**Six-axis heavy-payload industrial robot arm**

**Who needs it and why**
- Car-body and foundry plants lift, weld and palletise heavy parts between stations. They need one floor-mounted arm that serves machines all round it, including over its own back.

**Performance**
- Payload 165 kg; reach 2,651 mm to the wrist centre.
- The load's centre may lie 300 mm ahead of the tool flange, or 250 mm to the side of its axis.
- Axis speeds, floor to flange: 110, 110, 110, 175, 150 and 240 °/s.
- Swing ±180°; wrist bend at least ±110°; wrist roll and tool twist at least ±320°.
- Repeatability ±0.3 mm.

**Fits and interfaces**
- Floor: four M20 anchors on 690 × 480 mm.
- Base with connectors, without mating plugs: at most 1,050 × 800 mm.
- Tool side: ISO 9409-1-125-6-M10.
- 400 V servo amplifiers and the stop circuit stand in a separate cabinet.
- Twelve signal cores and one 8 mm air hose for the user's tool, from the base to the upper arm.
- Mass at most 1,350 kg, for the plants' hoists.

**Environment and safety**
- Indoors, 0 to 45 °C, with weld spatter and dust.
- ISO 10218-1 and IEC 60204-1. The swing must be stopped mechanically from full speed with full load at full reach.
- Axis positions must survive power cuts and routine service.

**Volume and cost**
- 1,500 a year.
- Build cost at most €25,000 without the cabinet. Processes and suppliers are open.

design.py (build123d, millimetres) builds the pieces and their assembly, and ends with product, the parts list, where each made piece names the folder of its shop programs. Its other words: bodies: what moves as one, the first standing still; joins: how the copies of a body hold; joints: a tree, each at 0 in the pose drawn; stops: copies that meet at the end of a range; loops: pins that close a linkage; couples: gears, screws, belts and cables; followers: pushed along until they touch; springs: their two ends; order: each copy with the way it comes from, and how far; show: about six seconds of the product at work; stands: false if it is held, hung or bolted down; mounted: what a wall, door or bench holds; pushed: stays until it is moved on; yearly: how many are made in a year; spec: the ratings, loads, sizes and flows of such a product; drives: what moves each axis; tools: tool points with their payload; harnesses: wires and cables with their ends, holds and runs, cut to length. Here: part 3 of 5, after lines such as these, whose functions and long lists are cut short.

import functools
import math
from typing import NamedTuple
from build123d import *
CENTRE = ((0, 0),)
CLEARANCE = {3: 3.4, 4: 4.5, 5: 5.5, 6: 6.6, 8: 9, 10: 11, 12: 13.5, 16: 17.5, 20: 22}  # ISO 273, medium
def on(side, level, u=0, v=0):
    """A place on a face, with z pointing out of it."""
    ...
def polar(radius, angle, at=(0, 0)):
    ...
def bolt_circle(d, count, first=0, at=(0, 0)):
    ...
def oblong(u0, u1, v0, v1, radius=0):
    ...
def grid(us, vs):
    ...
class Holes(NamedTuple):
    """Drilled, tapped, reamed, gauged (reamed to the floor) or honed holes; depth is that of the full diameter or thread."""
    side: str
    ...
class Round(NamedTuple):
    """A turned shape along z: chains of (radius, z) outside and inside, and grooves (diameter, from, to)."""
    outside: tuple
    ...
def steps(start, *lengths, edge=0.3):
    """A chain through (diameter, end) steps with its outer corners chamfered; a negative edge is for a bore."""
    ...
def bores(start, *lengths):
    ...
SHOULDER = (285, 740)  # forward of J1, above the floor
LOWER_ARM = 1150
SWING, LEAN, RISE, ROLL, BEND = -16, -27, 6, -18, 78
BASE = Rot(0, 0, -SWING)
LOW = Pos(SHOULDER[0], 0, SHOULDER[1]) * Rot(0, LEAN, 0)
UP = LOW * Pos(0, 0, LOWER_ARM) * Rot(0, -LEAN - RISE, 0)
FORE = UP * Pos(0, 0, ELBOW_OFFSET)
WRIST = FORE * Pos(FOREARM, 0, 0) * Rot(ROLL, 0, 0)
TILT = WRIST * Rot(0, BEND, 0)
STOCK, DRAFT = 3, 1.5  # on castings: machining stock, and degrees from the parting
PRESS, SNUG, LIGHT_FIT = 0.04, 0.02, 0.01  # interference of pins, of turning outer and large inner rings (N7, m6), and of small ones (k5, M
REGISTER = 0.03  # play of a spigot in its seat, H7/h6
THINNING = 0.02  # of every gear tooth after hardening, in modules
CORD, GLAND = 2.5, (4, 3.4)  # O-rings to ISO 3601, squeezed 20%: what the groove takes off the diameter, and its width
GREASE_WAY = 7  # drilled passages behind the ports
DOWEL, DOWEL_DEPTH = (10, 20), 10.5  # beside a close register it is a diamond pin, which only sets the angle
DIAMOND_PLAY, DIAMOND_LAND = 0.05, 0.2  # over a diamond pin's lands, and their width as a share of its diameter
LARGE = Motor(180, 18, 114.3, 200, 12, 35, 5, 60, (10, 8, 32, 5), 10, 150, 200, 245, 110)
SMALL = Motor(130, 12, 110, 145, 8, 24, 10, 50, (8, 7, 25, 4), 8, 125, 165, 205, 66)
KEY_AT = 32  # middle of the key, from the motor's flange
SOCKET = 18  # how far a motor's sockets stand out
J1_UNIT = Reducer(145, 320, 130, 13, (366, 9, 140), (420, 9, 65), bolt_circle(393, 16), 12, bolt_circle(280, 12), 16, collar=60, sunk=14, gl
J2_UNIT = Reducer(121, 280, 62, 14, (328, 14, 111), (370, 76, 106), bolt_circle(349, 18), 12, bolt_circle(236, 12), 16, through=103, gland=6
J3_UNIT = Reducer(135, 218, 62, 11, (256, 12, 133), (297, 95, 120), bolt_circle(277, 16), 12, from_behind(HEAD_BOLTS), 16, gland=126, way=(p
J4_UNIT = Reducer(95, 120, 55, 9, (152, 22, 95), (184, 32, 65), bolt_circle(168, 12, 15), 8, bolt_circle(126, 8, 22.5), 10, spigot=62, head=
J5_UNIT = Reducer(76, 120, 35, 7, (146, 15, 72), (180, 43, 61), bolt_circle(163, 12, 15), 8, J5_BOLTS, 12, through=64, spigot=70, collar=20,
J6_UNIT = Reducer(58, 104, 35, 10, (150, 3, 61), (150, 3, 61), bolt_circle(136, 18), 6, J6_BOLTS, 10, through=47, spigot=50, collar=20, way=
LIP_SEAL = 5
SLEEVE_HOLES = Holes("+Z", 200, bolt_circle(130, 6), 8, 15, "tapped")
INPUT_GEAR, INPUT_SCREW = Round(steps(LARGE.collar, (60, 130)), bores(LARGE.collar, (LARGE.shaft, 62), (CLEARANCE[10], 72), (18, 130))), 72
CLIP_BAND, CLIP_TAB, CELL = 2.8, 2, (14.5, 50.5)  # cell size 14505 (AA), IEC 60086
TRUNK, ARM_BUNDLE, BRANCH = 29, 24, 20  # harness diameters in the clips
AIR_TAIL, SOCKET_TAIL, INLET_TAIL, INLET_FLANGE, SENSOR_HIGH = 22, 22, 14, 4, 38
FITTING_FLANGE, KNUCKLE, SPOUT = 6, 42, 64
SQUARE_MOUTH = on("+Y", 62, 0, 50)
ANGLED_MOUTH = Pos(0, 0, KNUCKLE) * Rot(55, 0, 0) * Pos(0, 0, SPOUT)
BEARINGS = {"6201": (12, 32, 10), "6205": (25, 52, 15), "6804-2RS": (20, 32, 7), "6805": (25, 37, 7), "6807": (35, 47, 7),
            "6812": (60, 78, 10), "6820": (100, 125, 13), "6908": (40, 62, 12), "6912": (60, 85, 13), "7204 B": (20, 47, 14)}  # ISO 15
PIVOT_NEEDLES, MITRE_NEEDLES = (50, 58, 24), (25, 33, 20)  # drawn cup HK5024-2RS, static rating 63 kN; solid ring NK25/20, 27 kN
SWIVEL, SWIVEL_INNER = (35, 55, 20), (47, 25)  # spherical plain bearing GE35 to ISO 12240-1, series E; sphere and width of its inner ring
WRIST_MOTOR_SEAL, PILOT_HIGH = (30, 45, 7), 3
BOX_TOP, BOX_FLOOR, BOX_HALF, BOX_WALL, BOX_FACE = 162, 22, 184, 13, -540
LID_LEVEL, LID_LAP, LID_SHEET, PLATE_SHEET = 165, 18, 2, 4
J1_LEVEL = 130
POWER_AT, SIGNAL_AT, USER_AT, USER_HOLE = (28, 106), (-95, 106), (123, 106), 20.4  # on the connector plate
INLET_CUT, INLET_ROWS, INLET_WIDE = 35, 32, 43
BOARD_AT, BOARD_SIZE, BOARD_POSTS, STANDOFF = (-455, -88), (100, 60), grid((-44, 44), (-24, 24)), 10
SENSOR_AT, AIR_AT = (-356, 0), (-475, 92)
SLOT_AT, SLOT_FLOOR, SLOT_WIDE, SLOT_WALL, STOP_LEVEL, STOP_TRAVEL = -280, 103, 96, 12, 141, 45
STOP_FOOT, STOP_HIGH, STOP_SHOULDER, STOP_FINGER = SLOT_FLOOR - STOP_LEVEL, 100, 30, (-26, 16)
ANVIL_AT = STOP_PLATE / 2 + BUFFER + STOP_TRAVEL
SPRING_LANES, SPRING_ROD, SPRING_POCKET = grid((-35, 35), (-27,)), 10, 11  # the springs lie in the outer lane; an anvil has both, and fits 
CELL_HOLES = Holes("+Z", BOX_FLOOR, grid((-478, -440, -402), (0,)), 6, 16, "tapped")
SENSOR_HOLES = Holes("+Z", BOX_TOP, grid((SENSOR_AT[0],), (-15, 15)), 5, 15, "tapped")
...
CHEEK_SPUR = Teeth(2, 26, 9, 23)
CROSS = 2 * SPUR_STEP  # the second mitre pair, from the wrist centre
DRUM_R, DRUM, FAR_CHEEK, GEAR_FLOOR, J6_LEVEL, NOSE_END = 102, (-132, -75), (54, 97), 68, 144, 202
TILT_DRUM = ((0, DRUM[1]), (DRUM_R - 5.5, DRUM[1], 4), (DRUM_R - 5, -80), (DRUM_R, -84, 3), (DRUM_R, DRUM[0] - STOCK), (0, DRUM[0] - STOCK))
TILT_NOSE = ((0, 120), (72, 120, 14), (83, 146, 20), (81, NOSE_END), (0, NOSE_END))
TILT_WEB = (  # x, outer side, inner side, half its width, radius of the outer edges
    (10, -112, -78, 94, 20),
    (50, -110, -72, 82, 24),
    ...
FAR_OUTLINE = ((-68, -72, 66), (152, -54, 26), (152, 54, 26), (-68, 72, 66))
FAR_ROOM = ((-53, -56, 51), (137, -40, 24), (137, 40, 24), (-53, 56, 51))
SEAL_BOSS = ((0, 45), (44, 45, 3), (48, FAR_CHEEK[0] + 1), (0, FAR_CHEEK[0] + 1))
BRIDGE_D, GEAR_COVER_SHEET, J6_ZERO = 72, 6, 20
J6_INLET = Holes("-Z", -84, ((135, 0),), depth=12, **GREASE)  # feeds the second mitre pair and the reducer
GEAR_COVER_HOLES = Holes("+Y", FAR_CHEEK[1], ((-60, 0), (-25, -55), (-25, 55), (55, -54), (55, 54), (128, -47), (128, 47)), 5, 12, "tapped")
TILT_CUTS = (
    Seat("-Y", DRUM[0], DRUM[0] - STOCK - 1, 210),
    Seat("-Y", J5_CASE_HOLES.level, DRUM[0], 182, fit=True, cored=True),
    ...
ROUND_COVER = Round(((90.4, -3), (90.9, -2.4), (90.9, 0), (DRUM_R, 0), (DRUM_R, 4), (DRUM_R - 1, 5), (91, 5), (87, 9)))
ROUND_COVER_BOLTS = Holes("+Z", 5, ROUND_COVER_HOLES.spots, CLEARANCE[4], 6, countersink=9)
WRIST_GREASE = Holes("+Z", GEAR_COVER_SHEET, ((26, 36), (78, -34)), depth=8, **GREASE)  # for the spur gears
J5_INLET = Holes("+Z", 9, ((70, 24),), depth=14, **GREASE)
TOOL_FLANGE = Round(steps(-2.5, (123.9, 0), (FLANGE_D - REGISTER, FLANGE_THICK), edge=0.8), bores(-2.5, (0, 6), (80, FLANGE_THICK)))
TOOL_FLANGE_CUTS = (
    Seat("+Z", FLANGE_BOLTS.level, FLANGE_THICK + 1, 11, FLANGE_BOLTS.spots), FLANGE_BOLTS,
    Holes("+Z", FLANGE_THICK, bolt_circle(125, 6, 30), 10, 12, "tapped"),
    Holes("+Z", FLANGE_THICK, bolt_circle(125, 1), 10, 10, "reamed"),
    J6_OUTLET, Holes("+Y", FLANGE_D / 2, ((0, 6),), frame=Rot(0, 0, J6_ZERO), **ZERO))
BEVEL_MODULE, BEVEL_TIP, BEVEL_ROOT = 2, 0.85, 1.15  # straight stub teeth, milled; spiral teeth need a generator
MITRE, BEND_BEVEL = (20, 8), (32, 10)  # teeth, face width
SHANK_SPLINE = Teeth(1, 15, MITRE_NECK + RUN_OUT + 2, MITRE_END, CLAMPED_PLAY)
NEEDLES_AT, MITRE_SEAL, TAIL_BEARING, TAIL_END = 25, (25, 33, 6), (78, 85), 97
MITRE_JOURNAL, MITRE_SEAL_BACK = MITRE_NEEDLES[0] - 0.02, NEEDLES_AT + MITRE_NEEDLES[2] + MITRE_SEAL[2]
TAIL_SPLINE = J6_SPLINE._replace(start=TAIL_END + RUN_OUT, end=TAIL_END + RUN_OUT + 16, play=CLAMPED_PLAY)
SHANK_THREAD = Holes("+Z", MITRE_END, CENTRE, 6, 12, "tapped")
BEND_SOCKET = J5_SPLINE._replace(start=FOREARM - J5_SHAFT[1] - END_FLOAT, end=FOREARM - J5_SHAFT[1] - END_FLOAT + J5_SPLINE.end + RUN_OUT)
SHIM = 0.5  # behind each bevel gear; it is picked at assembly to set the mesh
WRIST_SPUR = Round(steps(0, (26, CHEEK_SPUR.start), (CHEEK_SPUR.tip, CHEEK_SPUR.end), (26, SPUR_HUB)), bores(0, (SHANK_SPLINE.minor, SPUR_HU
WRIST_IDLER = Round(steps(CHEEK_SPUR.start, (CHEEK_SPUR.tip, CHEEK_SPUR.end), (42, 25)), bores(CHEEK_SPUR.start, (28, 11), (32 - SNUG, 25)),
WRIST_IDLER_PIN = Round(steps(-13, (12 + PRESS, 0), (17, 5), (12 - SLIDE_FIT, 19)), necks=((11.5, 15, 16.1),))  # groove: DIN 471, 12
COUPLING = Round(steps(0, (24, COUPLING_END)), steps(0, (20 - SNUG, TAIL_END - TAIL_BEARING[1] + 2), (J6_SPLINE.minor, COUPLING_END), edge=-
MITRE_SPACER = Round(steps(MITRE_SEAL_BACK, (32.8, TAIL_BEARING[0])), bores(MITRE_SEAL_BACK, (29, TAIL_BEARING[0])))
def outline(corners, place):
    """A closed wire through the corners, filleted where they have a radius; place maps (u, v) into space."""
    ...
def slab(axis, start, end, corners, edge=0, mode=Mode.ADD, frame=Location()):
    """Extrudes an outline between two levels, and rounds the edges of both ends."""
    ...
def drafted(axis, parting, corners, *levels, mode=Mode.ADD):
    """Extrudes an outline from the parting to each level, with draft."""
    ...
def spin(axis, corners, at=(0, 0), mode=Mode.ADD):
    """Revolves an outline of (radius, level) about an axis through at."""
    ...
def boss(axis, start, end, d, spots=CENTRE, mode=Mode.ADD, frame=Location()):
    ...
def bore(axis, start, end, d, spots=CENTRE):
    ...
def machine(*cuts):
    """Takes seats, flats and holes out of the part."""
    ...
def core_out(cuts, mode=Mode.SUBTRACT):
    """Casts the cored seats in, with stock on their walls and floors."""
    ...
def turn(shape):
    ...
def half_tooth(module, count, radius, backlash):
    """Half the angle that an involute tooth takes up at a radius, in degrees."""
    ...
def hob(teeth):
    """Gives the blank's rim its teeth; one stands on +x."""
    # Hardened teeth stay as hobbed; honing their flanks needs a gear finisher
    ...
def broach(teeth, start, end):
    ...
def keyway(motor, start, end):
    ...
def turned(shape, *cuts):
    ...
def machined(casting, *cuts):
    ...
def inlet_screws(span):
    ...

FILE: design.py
# ---------------------------------------------------------------- turret
def turret_casting():
    near, far = BALANCER_Y - TRUNNION_GAP, BALANCER_Y + TRUNNION_GAP
    with BuildPart() as side_wall:
        slab("Y", NEAR, -232, WALL_OUTLINE, edge=9)
        slab("Z", DECK_UNDER, WALL_TOP, WALL_PLAN, mode=Mode.INTERSECT)
        slab("Y", NEAR + WALL, -220, WALL_ROOM, mode=Mode.SUBTRACT)
        slab("Y", *EYE_SPAN, EYE_BOSS, edge=5)
        slab("Y", NEAR + 6, -298, oblong(WINDOW[0] - 14, WINDOW[1] + 14, WINDOW[2] - 14, WINDOW[3] + 14, 54))
        slab("Y", NEAR - 1, -280, oblong(*WINDOW, 40), mode=Mode.SUBTRACT)
        fillet(side_wall.faces().sort_by(Axis.Y)[0].inner_wires()[0].edges(), 8)
    with BuildPart() as turret:
        spin("Z", TURRET_HUB)
        for angle, thick in TURRET_RIBS.items():
            slab("Y", -thick / 2, thick / 2, TURRET_RIB, frame=Rot(0, 0, angle))
        slab("Z", DECK_UNDER, DECK, ((REAR, NEAR + 9), (FRONT - 4, NEAR + 9), (FRONT - 4, 120), (250, 120), (250, -100), (100, -240), (REAR, -200)))
        add(side_wall.part)
        slab("X", FRONT - WALL, FRONT, FRONT_WALL)
        slab("Y", -5.5, 5.5, DECK_GUSSET, frame=Rot(0, 0, GUSSET_ANGLE))
        slab("X", REAR + 9, REAR + 21, REAR_WALL)
        slab("Y", *MID_WALL, MID_OUTLINE, edge=4)
        slab("Y", MID_WALL[0] - 1, MID_WALL[1] + 1, oblong(*MID_ARCH, 60), mode=Mode.SUBTRACT)
        slab("Y", MID_WALL[0] - 1, MID_WALL[1] + 1, oblong(*TRUNK_SLOT, 25), mode=Mode.SUBTRACT)
        slab("Y", MID_WALL[0] + 2, FAR_WALL[1], TOWER, edge=6)
        slab("Y", MID_WALL[1], FAR_WALL[0], TOWER_ROOM, edge=8, mode=Mode.SUBTRACT)
        for wall in (MID_WALL, FAR_WALL):
            boss("Y", wall[0] - 5, wall[1] + 7, 92, (BRANCH_AT,))
        for stop, horn in zip(STOPS, (FRONT_HORN, REAR_HORN)):
            slab("Y", -PAD[1] / 2 - 2, PAD[1] / 2 + 2, horn, edge=3, frame=stop)
        bore("Y", -230, 160, 2 * CHEEK_R - 16, (SHOULDER,))
        spin("Y", CHEEK, SHOULDER)
        spin("Y", ((0, -345), (60, -345), (61, -334), (70, -333, 5), (70, near, 5), (0, near)), TRUNNION)
        spin("Y", ((0, far), (45, far, 4), (58, 41), (58, 65), (0, 65)), TRUNNION)
        bore("Y", near, BALANCER_Y, 104, (TRUNNION,))
        boss("Z", 294, 440, 100, (J1_MOTOR_AT,))
        slab("Z", DECK - 2, J1_MOTOR_LEVEL + STOCK, oblong(J1_MOTOR_AT[0] - 85, J1_MOTOR_AT[0] + 85, J1_MOTOR_AT[1] - 85, J1_MOTOR_AT[1] + 85, 14))
        bore("Z", 308, 460, 70, (J1_MOTOR_AT,))
        bore("Z", 290, 368, J1_WHEEL.tip + 20)
        slab("Z", 175, 210, oblong(*DOG, 5))
        slab("Z", 212, 236, DOG_PAD)
        bore("Y", NEAR - 1, NEAR + WALL + 1, 62, (FITTING_AT,))
        bore("Y", MID_WALL[0] - 5.5, FAR_WALL[1] + 8, 56, (BRANCH_AT, TOWER_WINDOW))
        core_out(TURRET_CUTS)
    return turret.part


def make_turret():
    return machined(turret_casting(), *TURRET_CUTS, *TURRET_HOLES)


def make_skirt():
    with BuildPart() as skirt:
        with BuildSketch(Plane.XZ.rotated((0, 0, -SKIRT_ARC / 2))):
            with Locations((SKIRT_R, 0)):
                Rectangle(SKIRT_SHEET, SKIRT[1] - SKIRT[0], align=Align.MIN)
        revolve(axis=Axis.Z, revolution_arc=SKIRT_ARC)
        for angle in SKIRT_SCREWS:
            boss("X", SKIRT_R - 2, SKIRT_R + 4, 7, ((0, SKIRT_SCREW_LEVEL - SKIRT[0]),), Mode.SUBTRACT, Rot(0, 0, angle))
    return skirt.part


def make_centre_gear():
    with BuildPart() as gear:
        turn(CENTRE_GEAR)
        hob(J1_WHEEL)
        machine(CENTRE_GEAR_HOLES)
    return gear.part


def make_j1_pinion():
    with BuildPart() as pinion:
        turn(SWING_PINION)
        hob(J1_PINION)
        keyway(LARGE, LARGE.collar, 63)
    return pinion.part


def motor_cover_casting():
    with BuildPart() as cover:
        spin("Z", MOTOR_COVER)
    return cover.part


def make_shoulder_cover():
    return machined(motor_cover_casting(), *MOTOR_COVER_CUTS, J2_GREASE)


def buffer_pad(high):
    with BuildPart() as pad:
        with BuildSketch():
            RectangleRounded(PAD[0], PAD[1], 6)
        extrude(amount=high, taper=3)
        with Locations(*[(*spot, high) for spot in PAD_SPOTS]):
            CounterBoreHole(5.8, 10.2, high - PAD_FLOOR)
    return pad.part


def make_stop_pad():
    return buffer_pad(PAD[2])


def make_elbow_pad():
    return buffer_pad(ELBOW_PAD)


def make_pad_sleeve():
    return turned(PAD_SLEEVE)


# ---------------------------------------------------------------- lower arm
def arm_shank(wall):
    """The shank's skin, or with a wall the room in it."""
    sections = []
    for z, rear, front, outer, inner, deep, wide in ARM_ROWS:
        rear, front, outer, inner, edge = rear + wall, front - wall, outer + 1.05 * wall, inner - 1.1 * wall, ARM_EDGE - wall
        corners = ((rear, inner, edge), (rear, outer, edge), (front - deep, outer, edge), (front, outer + wide - wall, 30), (front, inner, edge))
        sections.append(Face(outline(corners, lambda x, y: (x, y, z))))
    with BuildPart(mode=Mode.PRIVATE) as shank:
        loft(sections)
    return shank.part

def lower_arm_casting():
    with BuildPart() as ends:
        boss("Y", -420, -200, 326, ((0, LOWER_ARM),))
        boss("Y", -6, 40, 284)
        bore("Y", -6, 40, 140)
        slab("Y", -230, FORK[1] + ARM_WALL, oblong(-240, -62 + ARM_WALL, -240, 240))
        boss("Y", FORK[1], -70, 84, (CRANK,))
        slab("X", HUB_POCKET_FLOOR - 10, 200, oblong(-140, -4, -40, 40), frame=POCKET_PORT.frame)
        slab("X", J2_WAY[0] - 12, 190, oblong(-40, 20, J2_WAY[1] - 11, J2_WAY[1] + 11, 8), frame=POCKET_PORT.frame)
        slab("Z", 222, 244, ((70, 40), (70, 12), (160, -70), (190, -70), (190, 40)))  # gusset behind the lug
        slab("Z", -30, 0, PAD_SEAT, frame=BACK_STOP)
        slab("Z", 0, 24, PAD_SEAT, frame=SHANK_ANVIL)
    with BuildPart() as room:
        spin("Y", ARM_HUB_ROOM)
        for spot, start, end in zip(CORE_HOLES, (-60, -220), (60, -80)):
            boss("Y", start, end, 70, (spot,))
        add(arm_shank(ARM_WALL))
        add(ends.part, mode=Mode.SUBTRACT)
    with BuildPart() as pockets:
        spin("Y", HEAD_ROOM, (0, LOWER_ARM))
        slab("Y", *FORK, FORK_SLOT)
        slab("X", HUB_POCKET_FLOOR, 200, oblong(*HUB_POCKET, 8), frame=POCKET_PORT.frame)
        core_out(LOWER_ARM_CUTS, Mode.ADD)
    with BuildPart() as arm:
        spin("Y", ARM_HUB)
        spin("Y", ARM_HEAD, (0, LOWER_ARM))
        slab("Y", -221, FORK[0], FORK_EAR)
        slab("Y", EAR_FACE - STOCK, -215, oblong(-179, -83, -14, 64, 24))
        slab("Y", 15, STOP_Y + 30, LUG, edge=4)
        for x in (-38, 38):
            slab("Y", 0, 62, oblong(x - 8, x + 8, -GUIDE_SIZE[2] / 2, GUIDE_SIZE[2] / 2, 7), frame=GUIDE)
        boss("X", 155, HEAD_PORT.level, 30, HEAD_PORT.spots, frame=HEAD_PORT.frame)
        boss("X", -10, USER_BOSS.level, 28, frame=USER_BOSS.frame)
        boss("Y", -393, -378, 56, CORE_HOLES[1:])
        slab("Z", -12, 0, PAD_SEAT, frame=BACK_STOP)
        add(arm_shank(0))
        add([room.part, pockets.part], mode=Mode.SUBTRACT)
    return arm.part


def make_lower_arm():
    return machined(lower_arm_casting(), *LOWER_ARM_CUTS, *ARM_DRAINS)


def make_conduit_guard():
    with BuildPart() as guard:
        slab("Z", 0, GUARD_SHEET, GUARD_TOP)
        for first, angle, start, end, overhang in GUARD_WINGS:
            a, b = (Vector(corner) for corner in GUARD_TOP[first:first + 2])
            hinge = Plane(a - Vector(0, 0, GUARD_BEND), x_dir=b - a, z_dir=(0, 0, 1)).location
            long = (b - a).length
            root = Face(outline(oblong(0, long, GUARD_BEND, GUARD_BEND + GUARD_SHEET), lambda x, z: (x, 0, z)))
            revolve(hinge * root, Axis(hinge.position, b - a), angle)
            slab("Z", GUARD_BEND, GUARD_BEND + GUARD_SHEET, ((0, 0), (-overhang, -start, 6), (long, -end, 6), (long, 0)), frame=hinge * Rot(angle, 0, 0))
        bore("Z", 0, GUARD_SHEET, 7, guard_holes())
    return guard.part


def guard_holes():
    return [(place.position.X, place.position.Z) for place in GUIDE_HOLES.places()]


def guide_casting():
    wide, _, long = GUIDE_SIZE
    with BuildPart() as half:
        drafted("Y", 0, oblong(-wide / 2, wide / 2, -long / 2, long / 2, 6), GUIDE_FACE.top)
        spin("Z", GUIDE_THROAT, mode=Mode.SUBTRACT)
    return half.part


def make_conduit_guide():
    return machined(guide_casting(), GUIDE_FACE, GUIDE_BOLTS)


# ---------------------------------------------------------------- balancer
def can_casting():
    with BuildPart() as can:
        spin("Y", ((0, -CAN_BOSS - BOSS_CROWN), (46, 1.6 - CAN_BOSS, 3), (46, CAN_BOSS - 1.6, 3), (0, CAN_BOSS + BOSS_CROWN)))
        bore("Z", -60, 60, CAN_BORE + CAN_R)
        spin("Z", CAN_SHELL)
    return can.part


def make_balancer_can():
    return machined(can_casting(), *CAN_CUTS, CAN_VENTS)


def make_balancer_cap():
    return turned(CAN_CAP, CAN_CAP_SEATS, CAN_CAP_HOLES, CAP_VENTS)


def make_guide_tube():
    return turned(GUIDE_TUBE)


def make_piston():
    return turned(PISTON, PISTON_GRIP)


def make_balancer_rod():
    return turned(ROD, ROD_LOCK)


def eye_casting():
    with BuildPart() as eye:
        drafted("Z", 0, oblong(-EYE_R, EYE_R, -EYE_WIDTH / 2, EYE_WIDTH / 2, 5), -EYE_SHANK, EYE_R + 1)
        slab("Y", -EYE_WIDTH, EYE_WIDTH, EYE_OUTLINE, mode=Mode.INTERSECT)
        bore("Y", -EYE_WIDTH, EYE_WIDTH, EYE_BORE.d - 2 * STOCK)
    return eye.part


def make_rod_eye():
    return machined(eye_casting(), EYE_BORE, EYE_THREAD, EYE_LOCK)


def make_outer_spring():
    return make_ring(OUTER_BORE, OUTER_SPRING[0], SPRING_FITTED)


def make_inner_spring():
    return make_ring(INNER_BORE, INNER_SPRING[0], SPRING_FITTED)


def make_trunnion_pin():
    return turned(TRUNNION_PIN, TRUNNION_PIN_HOLES)


def make_crank_pin():
    return turned(CRANK_PIN, *CRANK_GREASE)


def keeper_holes():
    return [(u - CRANK[0], v - CRANK[1]) for u, v in KEEPER_HOLES.spots]


def make_keeper_plate():
    with BuildPart() as keeper:
        slab("Z", 0, KEEPER_SHEET, oblong(*KEEPER, 3))
        bore("Z", 0, KEEPER_SHEET, CLEARANCE[8], keeper_holes())
    return keeper.part


# ---------------------------------------------------------------- elbow
def elbow_casting():
    near, far = CASE_SIDES
    with BuildPart() as room:
        slab("Y", near + NEAR_WALL, far - CASE_WALL, CASE_ROOM, edge=6)
        slab("Z", -230, 270, PLATE_FLANGE, mode=Mode.SUBTRACT)
        slab("Y", ELBOW_CHEEK[0] + 12, near + 34, CHEEK_POCKET, edge=6)
        for level in CASE_RIBS:
            slab("Z", level - CASE_RIB / 2, level + CASE_RIB / 2, CASE_RIB_OUTLINE, edge=3, mode=Mode.SUBTRACT)
        bore("X", IDLER_BOSS - STOCK, 290, 54, (IDLER_AT,))
        spin("X", PAD_BACKING, FOREARM_AT, Mode.SUBTRACT)
    with BuildPart() as elbow:
        slab("Y", near, far, CASE_PROFILE, edge=13)
        split(bisect_by=Plane.YZ.offset(CASE_REAR - STOCK))
        slab("Y", *ELBOW_CHEEK, CHEEK_OUTLINE, edge=6)
        slab("Y", ELBOW_CHEEK[1] - 8, near + 4, ((128, -155), (208, -158, 14), (220, -100, 30), (194, 140, 14), (128, 140)))
        spin("Y", ELBOW_RING)
        slab("Y", DUCT_END, near + 8, DUCT, edge=3)
        slab("Z", 255, 286, oblong(140, 188, -128, -22, 10), edge=6)
        boss("Z", 135, ELBOW_CLIPS[0].level, 16, ELBOW_CLIPS[0].spots)
        boss("X", -135, ELBOW_CLIPS[1].level, 16, ELBOW_CLIPS[1].spots)
        add(room.part, mode=Mode.SUBTRACT)
        spin("X", FOREARM_PAD, FOREARM_AT)
        bore("X", 200, 300, 71, (FOREARM_AT,))
        slab("Z", -56, 0, PAD_SEAT, frame=DUCT_STOP)
        boss("X", CASE_REAR - STOCK, BOSS_END, 22, BOSS_SPOTS + PLATE_DOWELS[1:])
        boss("X", 224, CASE_GREASE.level, 22, CASE_GREASE.spots)
        slab("Y", DUCT_END + 14, ELBOW_CHEEK[0], DUCT_ROOM, mode=Mode.SUBTRACT)
        slab("Y", ELBOW_CHEEK[0], near - 2, DUCT_THROAT, mode=Mode.SUBTRACT)
        bore("Y", DUCT_END - 1, DUCT_END + 15, 60, (DUCT_FITTING,))
        slab("X", 120, 145, oblong(-235, near - 3, 156, 222, 14), mode=Mode.SUBTRACT)
        bore("Y", J3_MOTOR_LEVEL + STOCK, ELBOW_CHEEK[1] + 1, 268, ((-4, 0),))
        bore("Y", J3_MOTOR_LEVEL - 1, J3_MOTOR_LEVEL + STOCK, 60)
        core_out(ELBOW_CUTS)
    return elbow.part


def make_elbow_housing():
    return machined(elbow_casting(), *ELBOW_CUTS, CASE_GREASE, ELBOW_TOOLING)


def motor_plate_blank():
    with BuildPart() as plate:
        slab("Z", 0, MOTOR_PLATE, PLATE_OUTLINE)
        bore("Z", 0, MOTOR_PLATE, PINION_WAY, WRIST_MOTORS)
    return plate.part


def make_motor_plate():
    return machined(motor_plate_blank(), *MOTOR_PLATE_CUTS, PLATE_DOWEL_HOLES, *MOTOR_PLATE_BORES)


def pinion_blank(teeth):
    return Round(steps(SMALL.collar, (PINION_HUB, teeth.start), (teeth.tip, teeth.end)), bores(SMALL.collar, (SMALL.shaft, teeth.end)))


def motor_pinion(teeth):
    with BuildPart() as pinion:
        turn(pinion_blank(teeth))
        hob(teeth)
        keyway(SMALL, SMALL.collar, teeth.end)
    return pinion.part


def make_j4_pinion():
    return motor_pinion(J4_PINION)


def make_j5_pinion():
    return motor_pinion(J5_PINION)


def make_j6_pinion():
    return motor_pinion(J6_PINION)


def make_pinion_washer():
    return turned(PINION_WASHER, WASHER_HOLE)


def wheel(blank, teeth, spline=None):
    with BuildPart() as gear:
        turn(blank)
        hob(teeth)
        if spline:
            broach(spline, blank.outside[0][1], blank.outside[-1][1])
    return gear.part


def make_j4_gear():
    return wheel(J4_GEAR, SHAFT_WHEEL, J4_SPLINE)


def make_j5_gear():
    return wheel(J5_GEAR, SHAFT_WHEEL, J5_SPLINE)


def make_j6_gear():
    return wheel(J6_GEAR, J6_WHEEL, J6_SPLINE)


def make_j4_inner_spacer():
    return turned(J4_SPACERS[0])


def make_j4_outer_spacer():
    return turned(J4_SPACERS[1])


def make_j5_inner_spacer():
    return turned(J5_SPACERS[0])


def make_j5_outer_spacer():
    return turned(J5_SPACERS[1])


def make_idler_gear():
    return wheel(IDLER_GEAR, IDLER)


def make_idler_pin():
    return turned(IDLER_PIN)


def make_idler_spacer():
    return turned(IDLER_SPACER)


def make_idler_sleeve():
    return turned(IDLER_SLEEVE)


def shaft_blank(span, spline):
    """A drive shaft's turned shape, and the splines at its ends."""
    long, neck, shoulder = span[1] - span[0], spline.minor - 0.7, spline.end + RUN_OUT
    outside, necks = steps(0, (spline.tip, long), edge=1), ((neck, spline.end, shoulder), (neck, long - shoulder, long - spline.end))
    if spline is J4_SPLINE:
        tip, track = spline.tip / 2, J4_TRACK / 2
        outside = outside[:2] + ((tip, shoulder - 1), (track, shoulder), (track, long - shoulder - 4), (tip, long - shoulder)) + outside[2:]
        necks += ((J4_TUBE - GLAND[0], SHAFT_GLAND - GLAND[1] / 2, SHAFT_GLAND + GLAND[1] / 2),)
    return Round(outside, ((span[2] / 2, 0), (span[2] / 2, long)) if span[2] else (), necks), (spline, spline._replace(start=long - spline.end, end=long))


def drive_shaft(span, spline):
    blank, ends = shaft_blank(span, spline)
    with BuildPart() as shaft:
        turn(blank)
        for teeth, end, inward in zip(ends, blank.ends, (1, -1)):
            hob(teeth)
            spin("Z", ((teeth.tip / 2 - 2, end - inward), (teeth.tip / 2 + 1, end - inward), (teeth.tip / 2 + 1, end + 2 * inward)), mode=Mode.SUBTRACT)
    return shaft.part


def make_j4_shaft():
    return drive_shaft(J4_SHAFT, J4_SPLINE)


def make_j5_shaft():
    return drive_shaft(J5_SHAFT, J5_SPLINE)


def make_j6_shaft():
    return drive_shaft(J6_SHAFT, J6_SPLINE)


# ---------------------------------------------------------------- forearm
def forearm_casting():
    with BuildPart() as forearm:
        spin("X", FOREARM_SHELL)
        spin("X", BULKHEAD)
        bore("X", CASE_FRONT - STOCK, FOREARM_TOOLING.level, 16, FOREARM_TOOLING.spots)
        for angle in (0, 90, 180, 270):
            slab("Y", -8, 8, FOREARM_RIB, edge=4, frame=Rot(angle, 0, 0))
        for places, start, end in ((TOP_BOSSES, 66, BOSS_LEVEL), (BOTTOM_BOSSES, -66, -BOSS_LEVEL)):
            for x in places:
                drafted("Z", start, oblong(x - 11, x + 11, -28, 28, 7), end)
    return forearm.part


def make_forearm():
    return machined(forearm_casting(), *FOREARM_CUTS, FOREARM_BOLTS, FOREARM_TOOLING, *J4_GREASE, *BOSS_HOLES)


# ---------------------------------------------------------------- wrist
def wrist_body_casting():
    with BuildPart() as body:
        spin("X", WRIST_NECK)
        spin("Y", WRIST_BARREL)
        bore("X", WRIST_ROOT - 5, 0, 55)
        core_out(WRIST_BODY_CUTS)
    return body.part


def make_wrist_body():
    return machined(wrist_body_casting(), *WRIST_BODY_CUTS)


def tilt_casting():
    with BuildPart() as fork:
        spin("Y", TILT_DRUM)
        spin("X", TILT_NOSE)
        loft([Face(outline(((outer, -half, edge), (inner, -half, 3), (inner, half, 3), (outer, half, edge)), lambda y, z: (x, y, z))) for x, outer, inner, half, edge in TILT_WEB])
        slab("Y", FAR_CHEEK[0], FAR_CHEEK[1] + STOCK, FAR_OUTLINE, edge=2.5)
        spin("Y", SEAL_BOSS)
        boss("Y", -78, 60, BRIDGE_D, ((CROSS, 0),))
        boss("Z", J6_INLET.level, -60, 22, J6_INLET.spots)
        slab("Y", GEAR_FLOOR, 110, FAR_ROOM, mode=Mode.SUBTRACT)
        bore("X", CROSS - 23, J6_LEVEL + 5, 46)
        bore("Y", -62, 0, 40, ((CROSS, 0),))
        core_out(TILT_CUTS)
    return fork.part


def make_tilt_housing():
    return machined(tilt_casting(), *TILT_CUTS)


def make_round_cover():
    return turned(ROUND_COVER, ROUND_COVER_BOLTS, J5_INLET)


def make_gear_cover():
    with BuildPart() as cover:
        slab("Z", 0, GEAR_COVER_SHEET, FAR_OUTLINE)
        bore("Z", 0, GEAR_COVER_SHEET, 6, GEAR_COVER_HOLES.spots)
        machine(WRIST_GREASE)
    return cover.part


def make_tool_flange():
    return turned(TOOL_FLANGE, *TOOL_FLANGE_CUTS)


def on_cone(count, height, share=1):
    """(radius, z) of a point on a mitre gear's back cone, height modules above the pitch circle, drawn in toward the apex to a share."""
    pitch, lift = BEVEL_MODULE * count / 2, height * BEVEL_MODULE / math.sqrt(2)
    return (share * (pitch + lift), share * (pitch - lift))


def toe(count, face):
    return 1 - face * math.sqrt(2) / (BEVEL_MODULE * count)


def bevel_gap(count):
    """Corners of the gap on +x at the heel, from one tip to the other, by Tredgold's equivalent spur gear."""
    virtual = count * math.sqrt(2)
    flank = []
    for height in (-BEVEL_ROOT, -0.7, -0.4, 0, 0.5, BEVEL_TIP + 0.25):
        r = BEVEL_MODULE * (virtual / 2 + height)
        along, across = polar(r, 180 / virtual - half_tooth(BEVEL_MODULE, virtual, r, THINNING * BEVEL_MODULE))
        x, z = on_cone(count, along / BEVEL_MODULE - virtual / 2)
        flank.append((x, across, z))
    return [(x, -y, z) for x, y, z in flank[::-1]] + flank

def bevel_blank(count, face, back, *shank, inside=(), necks=()):
    """Face cone, back cone, hub and shank of a mitre gear; z = 0 is the apex."""
    front, tip, heel = on_cone(count, BEVEL_TIP, toe(count, face)), on_cone(count, BEVEL_TIP), on_cone(count, -BEVEL_ROOT - 0.7)
    hole = [(d / 2, level) for (d, end), start in zip(inside, (front[1], *[end for _, end in inside])) for level in (start, end)]
    return Round((front, tip, heel, (heel[0], back), (shank[0][0] / 2, back)) + steps(back, *shank)[2:], bores(front[1], *inside)[:2] + tuple(hole[1:]), necks)


def cut_bevel(count, face):
    near, far = ([Vector(corner) * share for corner in bevel_gap(count)] for share in (toe(count, face) - 0.2, 1.25))
    sides = [near, far] + [(near[k - 1], near[k], far[k], far[k - 1]) for k in range(len(near))]
    with PolarLocations(0, count, 180 / count):
        add(Solid(Shell([Face(Wire.make_polygon(side)) for side in sides])), mode=Mode.SUBTRACT)


def shank_neck(spline=SHANK_SPLINE, shoulder=MITRE_NECK):
    return ((spline.minor - 0.7, shoulder, spline.start),)


def mitre_blank():
    return bevel_blank(*MITRE, 23.4, (26, MITRE_SEAT - SHIM), (20 + LIGHT_FIT, MITRE_NECK), (SHANK_SPLINE.tip, MITRE_END), necks=shank_neck())


def mitre_shaft_blank():
    """Its journal ends in a long cone, which opens the seal's lip."""
    head = bevel_blank(*MITRE, 23.2, (MITRE_JOURNAL, MITRE_SEAL_BACK + 3))
    tail = steps(MITRE_SEAL_BACK + 7, (23, TAIL_BEARING[0] - SHIM), (20 + LIGHT_FIT, TAIL_END), (TAIL_SPLINE.tip, TAIL_SPLINE.end))
    return Round(head.outside[:-1] + tail[1:], necks=shank_neck(TAIL_SPLINE, TAIL_END))


def bend_gear_blank():
    return bevel_blank(*BEND_BEVEL, 40, (30, 49 - SHIM), (20 + LIGHT_FIT, MITRE_NECK), (SHANK_SPLINE.tip, MITRE_END), necks=shank_neck())


def bend_pinion_blank():
    return bevel_blank(*BEND_BEVEL, 40, (46, 44 - SHIM), (40 + LIGHT_FIT, BEND_SOCKET.end), necks=((37.5, 190, 191.85),),  # groove: DIN 471, 40
                       inside=((MITRE_NEEDLES[1] - SNUG, TAIL_BEARING[0]), (32 - LIGHT_FIT, TAIL_BEARING[1]), (29, BEND_SOCKET.start), (J5_SPLINE.minor, BEND_SOCKET.end)))


def shank_bevel(blank, size):
    with BuildPart() as gear:
        turn(blank)
        cut_bevel(*size)
        hob(SHANK_SPLINE)
        machine(SHANK_THREAD)
    return gear.part


def make_mitre_gear():
    return shank_bevel(mitre_blank(), MITRE)


def make_mitre_shaft():
    with BuildPart() as shaft:
        turn(mitre_shaft_blank())
        cut_bevel(*MITRE)
        hob(TAIL_SPLINE)
    return shaft.part


def make_j5_bevel_gear():
    return shank_bevel(bend_gear_blank(), BEND_BEVEL)


def make_j5_bevel_pinion():
    with BuildPart() as pinion:
        turn(bend_pinion_blank())
        cut_bevel(*BEND_BEVEL)
        broach(J5_SPLINE, BEND_SOCKET.start, BEND_SOCKET.end)
    return pinion.part


def make_wrist_spur():
    return wheel(WRIST_SPUR, CHEEK_SPUR, SHANK_SPLINE)


def make_wrist_idler():
    return wheel(WRIST_IDLER, CHEEK_SPUR)


def make_wrist_idler_pin():
    return turned(WRIST_IDLER_PIN)


def make_coupling():
    with BuildPart() as sleeve:
        turn(COUPLING)
        broach(J6_SPLINE, 0, COUPLING.outside[-1][1])
    return sleeve.part


def make_mitre_spacer():
    return turned(MITRE_SPACER)


# ---------------------------------------------------------------- standard parts
CAP_HEADS = {3: (5.5, 2.5), 4: (7, 3), 5: (8.5, 4), 6: (10, 5), 8: (13, 6), 10: (16, 8), 12: (18, 10), 16: (24, 14)}  # ISO 4762: head, key


def hexagon(start, end, flats, mode=Mode.ADD):
    slab("Z", start, end, bolt_circle(flats / math.cos(math.radians(30)), 6), mode=mode)


def make_screw(standard, d, length):
    head, key = CAP_HEADS[d]
    shank = ((0, -length), (d / 2 - min(0.1 * d, 0.6), -length), (d / 2, min(0.1 * d, 0.6) - length))
    with BuildPart() as screw:
        if standard == "ISO4762":
            spin("Z", shank + ((d / 2, 0), (head / 2, 0), (head / 2, 0.9 * d), (head / 2 - 0.09 * d, d), (0, d)))
            hexagon(0.45 * d, d, key, Mode.SUBTRACT)
        elif standard == "ISO7380":
            spin("Z", shank + ((d / 2, 0), (0.875 * d, 0), (0.875 * d, 0.08 * d), (0.72 * d, 0.38 * d, 0.7 * d), (0.4 * d, 0.55 * d), (0, 0.55 * d)))
            hexagon(0.22 * d, d, 2 * d / 3, Mode.SUBTRACT)
        else:
            spin("Z", shank + ((d / 2, -0.62 * d), (1.12 * d, 0), (0, 0)))
            hexagon(-0.44 * d, 0, 0.625 * d, Mode.SUBTRACT)
    return screw.part


def make_ring(inside, outside, high):
    with BuildPart() as ring:
        spin("Z", oblong(inside / 2, outside / 2, 0, high))
    return ring.part


def make_bearing_ring(size, inner):
    """One ring of a ball bearing; the inner one carries the ball set."""
    d, outside, wide = BEARINGS[size]
    middle, ball = (d + outside) / 4, min(0.14 * (outside - d), 0.3 * wide)
    with BuildPart() as ring:
        turn(Round(steps(0, (2 * middle - ball if inner else outside, wide), edge=0.3), steps(0, (d if inner else 2 * middle + ball, wide), edge=-0.3)))
        with Locations((0, 0, wide / 2)):
            Torus(middle, ball if inner else ball + 0.05, mode=Mode.ADD if inner else Mode.SUBTRACT)
    return ring.part


def make_swivel_bearing():
    """A spherical plain bearing; z = 0 is the face of its inner ring."""
    (d, outside, wide), (sphere, long) = SWIVEL, SWIVEL_INNER
    with BuildPart() as bearing:
        with Locations((0, 0, long / 2)):
            Sphere(sphere / 2)
        boss("Z", 0, long, outside, mode=Mode.INTERSECT)
        turn(Round(steps((long - wide) / 2, (outside + SNUG, (long + wide) / 2), edge=1)))
        bore("Z", 0, long, d)
    return bearing.part


def make_diamond_pin(d, long):
    """A dowel whose upper half is relieved along x, and bears on two lands."""
    shank, land = long / 2 - 1, DIAMOND_LAND * d / 2
    with BuildPart() as pin:
        turn(Round(steps(0, (d + SNUG, shank), (d - DIAMOND_PLAY, long), edge=d / 10)))
        for angle in (0, 180):
            slab("Z", shank, long, ((land, -d / 2), (d, -d / 2), (d, d / 2), (land, d / 2), (0.4 * d, 0)), mode=Mode.SUBTRACT, frame=Rot(0, 0, angle))
    return pin.part


def make_nut(d, flats, high):
    with BuildPart() as nut:
        hexagon(0, high, flats)
        spin("Z", ((d / 2, 0), (0.48 * flats, 0), (0.6 * flats, 2), (0.6 * flats, high - 2), (0.48 * flats, high), (d / 2, high)), mode=Mode.INTERSECT)
    return nut.part


def make_circlip(inside, outside, thick):
    with BuildPart() as clip:
        spin("Z", oblong(inside / 2, outside / 2, 0, thick))
        slab("Z", 0, thick, oblong(-0.07 * outside, 0.07 * outside, -outside, 0), mode=Mode.SUBTRACT)
    return clip.part


def make_shaft_seal(shaft, outside, wide):
    r, rim, wall = shaft / 2, (outside + PRESS) / 2, min(2, (outside - shaft) / 8)
    with BuildPart() as seal:
        spin("Z", ((r + 1, 0), (rim, 0), (rim, wide), (rim - wall, wide), (rim - wall, 2), (r + wall + 1, 2), (r + wall, wide - 1), (r, wide - 1), (r, wide - 3)))
    return seal.part


def make_o_ring(inside):
    with BuildPart() as ring:
        Torus((inside + CORD) / 2, CORD / 2)
    return ring.part


def key_slot(motor, mode):
    wide, high, long, deep = motor.key
    with BuildSketch(Plane.YZ.offset(motor.shaft / 2 - deep), mode=Mode.PRIVATE) as slot:
        with Locations((0, KEY_AT)):
            SlotOverall(long, wide, rotation=90)
    extrude(slot.sketch, high, mode=mode)


def make_key(motor):
    with BuildPart() as key:
        key_slot(motor, Mode.ADD)
    return key.part


def make_grease_nipple():
    with BuildPart() as nipple:
        spin("Z", ((0, -5.5), (4, -5.5), (4, 3), (2.4, 5), (2.4, 6.5), (3.25, 8), (2, 10.5), (0, 10.5)))
        hexagon(0, 3, 9)
    return nipple.part


def make_screw_plug(d):
    with BuildPart() as plug:
        boss("Z", -8, 0, d)
        hexagon(-4, 0, d / 2, Mode.SUBTRACT)
    return plug.part


def make_standoff():
    with BuildPart() as standoff:
        hexagon(0, STANDOFF, 5.5)
        boss("Z", -6, 0, 3)
        bore("Z", STANDOFF - 6, STANDOFF, 3)
    return standoff.part


def clip_eye(bundle):
    """Middle of what a P-clip holds, from its screw."""
    return Pos(bundle / 2 + 9, 0, bundle / 2 + CLIP_BAND)


def make_p_clip(bundle):
    eye = clip_eye(bundle).position
    with BuildPart() as clip:
        slab("Z", 0, CLIP_TAB, ((-7, -7.5, 6), (eye.X, -7.5), (eye.X, 7.5), (-7, 7.5, 6)))
        boss("Y", -7.5, 7.5, bundle + 2 * CLIP_BAND - 0.2, ((eye.X, eye.Z),))
        bore("Y", -8, 8, bundle, ((eye.X, eye.Z),))
        bore("Z", 0, CLIP_TAB, 6.4)
    return clip.part


def make_air_elbow():
    with BuildPart() as elbow:
        boss("Z", -AIR_TAIL, 0, 16)
        hexagon(0, 6, 22)
        spin("Z", ((0, 6), (8, 6), (8, 28, 5), (0, 28)))
        boss("X", -26, 0, 14, ((0, 18),))
        bore("X", -27, 0, 8, ((0, 18),))
        bore("Z", -AIR_TAIL, 20, 5)
    return elbow.part


def make_round_socket():
    with BuildPart() as socket:
        boss("Z", -SOCKET_TAIL, 0, 20)
        hexagon(0, 5, 25)
        boss("Z", 5, 22, 23)
        bore("Z", 10, 22, 20)
    return socket.part


def make_inlet(long, span):
    """A bulkhead housing with its insert and the pins for the hood's lever."""
    wide, high = long / 2 - 0.5, INLET_CUT / 2 - 0.5
    with BuildPart() as inlet:
        slab("Z", 0, INLET_FLANGE, oblong(-span / 2 - 5, span / 2 + 5, -INLET_WIDE / 2, INLET_WIDE / 2, 4))
        slab("Z", -INLET_TAIL, 29, oblong(-wide, wide, -high, high, 4))
        slab("Z", 12, 29, oblong(3 - wide, wide - 3, 3 - high, high - 3, 2), mode=Mode.SUBTRACT)
        for side in (-1, 1):
            boss("X", side * (wide - 1), side * (wide + 6), 6, ((0, 16),))
        bore("Z", 0, INLET_FLANGE, CLEARANCE[4], inlet_screws(span))
    return inlet.part


def make_earth_bar():
    long, wide, high = EARTH_BAR
    ways = [EARTH_PITCH * (k - (EARTH_WAYS - 1) / 2) for k in range(EARTH_WAYS)]
    with BuildPart() as bar:
        slab("Z", 0, high, oblong(-long / 2, long / 2, -wide / 2, wide / 2))
        boss("Z", high, high + 4, 6, grid(ways, (0,)))
        bore("Y", -wide, wide, 5, grid(ways, (high / 2,)))
        bore("Z", 0, high, CLEARANCE[6], grid(EARTH_FIXINGS, (0,)))
    return bar.part


def make_zone_switch():
    with BuildPart() as switch:
        slab("Z", 0, SENSOR_HIGH, oblong(-9, 15, -21, 21, 3))
        boss("X", 15, 42, 18, ((0, 27),))
        bore("Z", 0, SENSOR_HIGH, CLEARANCE[5], [(0, v) for _, v in SENSOR_HOLES.spots])
    return switch.part


def fitting_flange():
    slab("Z", 0, FITTING_FLANGE, oblong(-50, 50, -40, 40, 10))
    bore("Z", 0, FITTING_FLANGE, CLEARANCE[6], FITTING_SCREWS)


def make_square_fitting():
    mouth = SQUARE_MOUTH.position
    with BuildPart() as fitting:
        fitting_flange()
        slab("X", -36, 36, ((-40, 2), (48, 2), (48, 84), (-40, 84, 22)))
        fillet(fitting.edges().filter_by_position(Axis.Z, 20, 90).filter_by(lambda edge: abs(edge.center().X) > 30 and edge.center().Y < 47), 12)
        spin("Y", ((0, 42), (38, 42, 3), (38, mouth.Y, 4), (0, mouth.Y)), (0, mouth.Z))
        slab("X", -26, 26, ((-31, -1), (31, -1), (34, 16), (46, 24), (46, 74), (-31, 74, 20)), mode=Mode.SUBTRACT)
        bore("Y", 40, mouth.Y, CONDUIT, ((0, mouth.Z),))
    return fitting.part


def make_angled_fitting():
    with BuildPart() as fitting:
        fitting_flange()
        for d, mode in ((70, Mode.ADD), (CONDUIT, Mode.SUBTRACT)):
            boss("Z", 0, KNUCKLE, d, mode=mode)
            boss("Z", -SPOUT, 0, d + 0.1, mode=mode, frame=ANGLED_MOUTH)
            with Locations(Pos(0, 0, KNUCKLE) * Rot(0, 0, 90)):
                Sphere(d / 2 + 2, mode=mode)
    return fitting.part


# ---------------------------------------------------------------- motors and reducers
def motor_frame(motor):
    return bolt_circle((motor.square - 4) / math.cos(math.radians(22.5)), 8, 22.5)


def sockets(motor):
    """Mouths of the power and the encoder socket: on the side of a large motor, at the rear of a small one."""
    if motor is LARGE:
        return on("+X", motor.square / 2 - 2 + SOCKET, 0, 35 - motor.body), on("+X", motor.cap / 2 + SOCKET, 0, 20 - motor.encoder)
    return on("-Z", -motor.brake - SOCKET, 48), on("-Z", -motor.encoder - SOCKET)


def socket_on(mouth, d, long=SOCKET + 2):
    boss("Z", -long, 0, d, frame=mouth)
    boss("Z", -3, 0, d - 3, mode=Mode.SUBTRACT, frame=mouth)


def rotor_shape(motor, play=0):
    return Round(steps(-motor.brake - 20 - play, (20 + play, 15 - motor.body - play), (motor.square / 2 + play, play - motor.flange - 15),
                       (motor.shaft + 6 + play, motor.collar), (motor.shaft, motor.reach)))


def rotor_room(motor):
    room = rotor_shape(motor, 0.1).outside
    spin("Z", ((0, room[0][1]), *room, (0, room[-1][1])), mode=Mode.SUBTRACT)


def make_stator(motor):
    half = motor.square / 2
    with BuildPart() as stator:
        slab("Z", -motor.flange, 0, oblong(-half, half, -half, half, 12))
        slab("Z", -motor.body, -motor.flange, motor_frame(motor))
        turn(Round(steps(-1, (motor.pilot - REGISTER, PILOT_HIGH))))
        if motor is SMALL:
            bore("Z", PILOT_HIGH - WRIST_MOTOR_SEAL[2], PILOT_HIGH, WRIST_MOTOR_SEAL[1])
        bore("Z", -motor.flange, 0, CLEARANCE[motor.screw], bolt_circle(motor.circle, 4, 45))
        rotor_room(motor)
        socket_on(sockets(motor)[0], *((23,) if motor is LARGE else (17, SOCKET + motor.brake - motor.body)))
    return stator.part


def make_rotor(motor):
    with BuildPart() as rotor:
        turn(rotor_shape(motor))
        key_slot(motor, Mode.SUBTRACT)
        machine(shaft_end_hole(motor))
    return rotor.part


def shaft_end_hole(motor):
    return Holes("+Z", motor.reach, CENTRE, motor.end_screw, 21, "tapped")


def make_brake(motor):
    with BuildPart() as brake:
        slab("Z", -motor.brake, -motor.body, motor_frame(motor), edge=2)
        rotor_room(motor)
        if motor is SMALL:
            boss("Z", -motor.brake, 0, 17, mode=Mode.SUBTRACT, frame=sockets(motor)[0])
    return brake.part


def make_encoder(motor):
    with BuildPart() as encoder:
        spin("Z", ((0, -motor.encoder), (motor.cap / 2, -motor.encoder, 6), (motor.cap / 2, -motor.brake), (0, -motor.brake)))
        rotor_room(motor)
        socket_on(sockets(motor)[1], 12)
    return encoder.part


def main_bearings(unit):
    """Width of a reducer's main bearings, and the levels of the two."""
    wide = round(1.3 * unit.race)
    return wide, (unit.case[1] + LIP_SEAL + 1, unit.case[2] - 3 - wide)


def carrier_holes(unit):
    if unit.through:
        return Holes("+Z", unit.through, unit.carrier_spots, CLEARANCE[unit.carrier_screw], unit.through)
    return Holes("-Z", 0, unit.carrier_spots, unit.carrier_screw, unit.tapped or 2 * unit.carrier_screw, "tapped")


def case_holes(unit):
    _, start, end = unit.flange
    if unit is J6_UNIT:
        return Holes("+Z", end, unit.case_spots, unit.case_screw, 16, "tapped")
    side, level = ("+Z", end) if unit.through else ("-Z", start + unit.sunk)
    return Holes(side, level, unit.case_spots, CLEARANCE[unit.case_screw], end - start - unit.sunk)


def make_reducer_case(unit):
    with BuildPart() as case:
        for d, start, end in {unit.case, unit.flange}:
            turn(Round(steps(start, (d - REGISTER, end))))
        bore("Z", *unit.case[1:], unit.carrier + unit.race)
        for start, end in ((unit.case[1], unit.case[1] + LIP_SEAL), (main_bearings(unit)[1][0], unit.case[2])):  # a shoulder stays between seal and bearings
            bore("Z", start, end, unit.carrier + 2 * unit.race)
        if unit.sunk:
            bore("Z", 0, unit.flange[1] + unit.sunk, 20, unit.case_spots)
        if unit.gland:
            spin("Z", oblong((unit.case[0] - GLAND[0]) / 2, unit.case[0], unit.gland - GLAND[1] / 2, unit.gland + GLAND[1] / 2), mode=Mode.SUBTRACT)
        machine(case_holes(unit))
    return case.part


def make_carrier(unit):
    wide, (first, second) = main_bearings(unit)
    with BuildPart() as carrier:
        turn(Round(steps(0, (unit.carrier - REGISTER, unit.length))))
        boss("Z", first + wide + 0.05, second - 0.05, unit.carrier + 2 * unit.race - 1)
        if unit.head:
            boss("Z", 0, unit.head[1], unit.head[0])
        if unit.spigot:
            turn(Round(steps(-3, (unit.spigot - REGISTER, 1))))
        bore("Z", -3, unit.length, unit.bore)
        if unit.collar:
            bore("Z", unit.collar - 0.1, unit.collar + 6.1, unit.bore + 6.2)
        if unit.through:
            bore("Z", unit.through, unit.length, CAP_HEADS[unit.carrier_screw][0] + 2, unit.carrier_spots)
        bore("Z", -3, unit.length, GREASE_WAY, unit.way)
        machine(carrier_holes(unit), Holes("-Z", 0, unit.dowels, DOWEL[0], DOWEL_DEPTH, "reamed"))
    return carrier.part


def input_sleeve(unit, start, end):
    boss("Z", start, end, unit.bore - 0.1)
    boss("Z", unit.collar, unit.collar + 6, unit.bore + 6)


def make_hollow_input():
    with BuildPart() as sleeve:
        input_sleeve(J1_UNIT, 10, SLEEVE_HOLES.level)
        turn(Round(steps(SLEEVE_HOLES.level - 24, (150 - REGISTER, SLEEVE_HOLES.level))))
        bore("Z", 0, SLEEVE_HOLES.level, 86)
        machine(SLEEVE_HOLES)
    return sleeve.part


def make_input_gear():
    with BuildPart() as gear:
        turn(INPUT_GEAR)
        keyway(LARGE, LARGE.collar, LARGE.reach)
    return gear.part


def make_splined_input():
    end = J4_LEVEL - J4_SHAFT[1] + SPLINE
    with BuildPart() as sleeve:
        input_sleeve(J4_UNIT, 14, end)
        bore("Z", 0, end, J4_SHAFT[2])
        broach(J4_SPLINE, end - SPLINE - END_FLOAT, end)
    return sleeve.part


def make_bevel_input(unit, apex, shoulder):
    """The input that takes a bevel gear's shank; apex is the gear's, in the reducer."""
    with BuildPart() as sleeve:
        input_sleeve(unit, apex + shoulder, apex + SHANK_SCREW)
        bore("Z", apex, apex + MITRE_NECK + 1, 20)
        broach(SHANK_SPLINE, apex + MITRE_NECK, apex + MITRE_END + 0.5)
        bore("Z", apex, apex + SHANK_SCREW, CLEARANCE[6])
    return sleeve.part


# ---------------------------------------------------------------- where the pieces go
def in_mesh(driver, driver_at, phase, follower, follower_at):
    """The angle of a spur gear whose gap takes a tooth of its driver."""
    line = math.degrees(math.atan2(follower_at[1] - driver_at[1], follower_at[0] - driver_at[0]))
    return line + 180 - (phase - line) * driver.count / follower.count + 180 / follower.count


def up(place, *levels):
    return [place * Pos(0, 0, level) for level in levels]


def facing(place, mate):
    """The place, turned about its z until x points toward the mate."""
    offset = (place.inverse() * mate).position
    return place * Rot(0, 0, math.degrees(math.atan2(offset.Y, offset.X)))


def into(frame, *holes, lift=0):
    return [frame * place for group in holes for place in group.places(lift)]


WORLD = Location()
IDLER_ANGLE = in_mesh(SHAFT_WHEEL, FOREARM_AT, ROLL, IDLER, IDLER_AT)
MOTORS = {  # size, seat, angle of the sockets, angle of the shaft, carried by
    "J1": (LARGE, Pos(*J1_MOTOR_AT, J1_MOTOR_LEVEL) * Rot(180, 0, 0), -90, -in_mesh(J1_WHEEL, (0, 0), 0, J1_PINION, J1_MOTOR_AT), "turret"),
    "J2": (LARGE, on("-Y", CHEEK_FAR + COVER_FACE, *SHOULDER), -90, 0, "turret"),
    "J3": (LARGE, UP * on("-Y", J3_MOTOR_LEVEL), 180, 0, "upper_arm"),
    "J4": (SMALL, UP * on("+X", MOTOR_LEVEL, *J4_MOTOR_AT), 180, in_mesh(IDLER, IDLER_AT, IDLER_ANGLE, J4_PINION, J4_MOTOR_AT), "upper_arm"),
    "J5": (SMALL, UP * on("+X", MOTOR_LEVEL, *J5_MOTOR_AT), 180, in_mesh(IDLER, IDLER_AT, IDLER_ANGLE, J5_PINION, J5_MOTOR_AT), "upper_arm"),
    "J6": (SMALL, UP * on("+X", MOTOR_LEVEL, *J6_MOTOR_AT), 180, in_mesh(J6_WHEEL, FOREARM_AT, ROLL, J6_PINION, J6_MOTOR_AT), "upper_arm")}
STATOR = {axis: seat * Rot(0, 0, angle) for axis, (_, seat, angle, _, _) in MOTORS.items()}
ROTOR = {axis: seat * Rot(0, 0, angle) for axis, (_, seat, _, angle, _) in MOTORS.items()}
REDUCERS = {  # size, kg, rated N m, then body and place of the case and of the carrier
    "J1": (J1_UNIT, 80, 3136, "turret", Pos(0, 0, J1_LEVEL), "base", BASE * Pos(0, 0, J1_LEVEL)),
    "J2": (J2_UNIT, 66, 4410, "turret", on("+Y", J2_LEVEL, *SHOULDER), "lower_arm", LOW * on("+Y", J2_LEVEL)),
    "J3": (J3_UNIT, 44, 3724, "upper_arm", UP * on("+Y", J3_LEVEL), "lower_arm", LOW * on("+Y", J3_LEVEL, 0, LOWER_ARM)),
    "J4": (J4_UNIT, 11, 1000, "upper_arm", FORE * on("-X", J4_LEVEL), "wrist", WRIST * on("-X", WRIST_ROOT)),
    "J5": (J5_UNIT, 9, 1000, "hand", TILT * on("-Y", J5_LEVEL), "wrist", WRIST * on("-Y", J5_LEVEL)),
    "J6": (J6_UNIT, 6.5, 600, "flange", TILT * on("+X", J6_LEVEL), "hand", TILT * on("+X", J6_LEVEL))}
CASE = {axis: row[4] for axis, row in REDUCERS.items()}

CONNECTORS = BASE * on("+X", BOX_FACE - PLATE_SHEET)
POWER_INLET, SIGNAL_INLET, USER_INLET = (BASE * on("-X", BOX_FACE - PLATE_SHEET, *spot) for spot in (POWER_AT, SIGNAL_AT, USER_AT))
AIR_INLET, SENSOR = BASE * Pos(*AIR_AT, BOX_TOP) * Rot(0, 0, 180), BASE * Pos(*SENSOR_AT, BOX_TOP)
USER_OUTLET, AIR_OUTLET = (UP * on("+X", CASE_REAR, *spot) for spot in (USER_OUT, AIR_OUT))
BOARD, EARTH = BASE * Pos(*BOARD_AT, BOX_FLOOR + STANDOFF), BASE * Pos(*EARTH_AT, BOX_FLOOR)
CELL_CLIPS = [place * Rot(0, 0, 180) for place in into(BASE, CELL_HOLES)]
CELLS = [clip * clip_eye(CELL[0]) * on("+Y", -CELL[1] / 2) for clip in CELL_CLIPS]
SHOULDER_COVER = on("+Y", CHEEK_FAR, *SHOULDER)
SWING_STOP = BASE * on("-Y", 0, SLOT_AT, STOP_LEVEL)
STOP_SIDES, RETURN_LANE, FLAG = (WORLD, Rot(0, 180, 0)), SWING_STOP * Pos(*SPRING_LANES[0]), SWING_STOP * on("-X", STOP_FINGER[0])
ANVILS = [SWING_STOP * side * Pos(0, 0, ANVIL_AT) for side in STOP_SIDES]
CLIPS = {  # bundle, body, place
    "floor": (TRUNK, "base", into(BASE, BASE_CLIP)[0] * Rot(0, 0, -90)),
    "wall": (TRUNK, "turret", WALL_CLIP.places()[0] * Rot(0, 0, 180)),
    "cover": (TRUNK, "turret", into(SHOULDER_COVER, COVER_CLIP)[0] * Rot(0, 0, 180)),
    "far deck": (ARM_BUNDLE, "turret", DECK_CLIPS.places()[0] * Rot(0, 0, 80)),
    "near deck": (ARM_BUNDLE, "turret", DECK_CLIPS.places()[1] * Rot(0, 0, 20)),
    "elbow top": (ARM_BUNDLE, "upper_arm", into(UP, ELBOW_CLIPS[0])[0] * Rot(0, 0, 90)),
    "elbow rear": (BRANCH, "upper_arm", into(UP, ELBOW_CLIPS[1])[0])}
TURRET_FITTING, ELBOW_FITTING = on("-Y", NEAR, *FITTING_AT), UP * on("-Y", DUCT_END, *DUCT_FITTING) * Rot(0, 0, -DUCT_TURN)
GUIDE_EYE = LOW * GUIDE * Pos(0, -GUIDE_SIZE[1], 0)
TRUNNION_PINS = [on(holes.side, holes.level, *TRUNNION) for holes in TRUNNION_HOLES]
CRANK_SEAT, EYE = LOW * on("-Y", EAR_FACE, *CRANK), CAN * Pos(0, 0, ROD_REACH)
SHAFTS, IDLERS = FORE * on("+X", 0) * Rot(0, 0, ROLL), UP * on("+X", 0, *IDLER_AT) * Rot(0, 0, IDLER_ANGLE)
NECK, BEND_GEAR = WRIST * on("-X", 0), WRIST * on("-Y", 0) * Rot(0, 0, 180 / BEND_BEVEL[0])
HALF_PITCH = 180 / MITRE[0]
FIRST_CROSS, SECOND_CROSS = WRIST * on("+Y", 0) * Rot(0, 0, HALF_PITCH), TILT * on("+Y", 0, CROSS) * Rot(0, 0, HALF_PITCH - BEND)
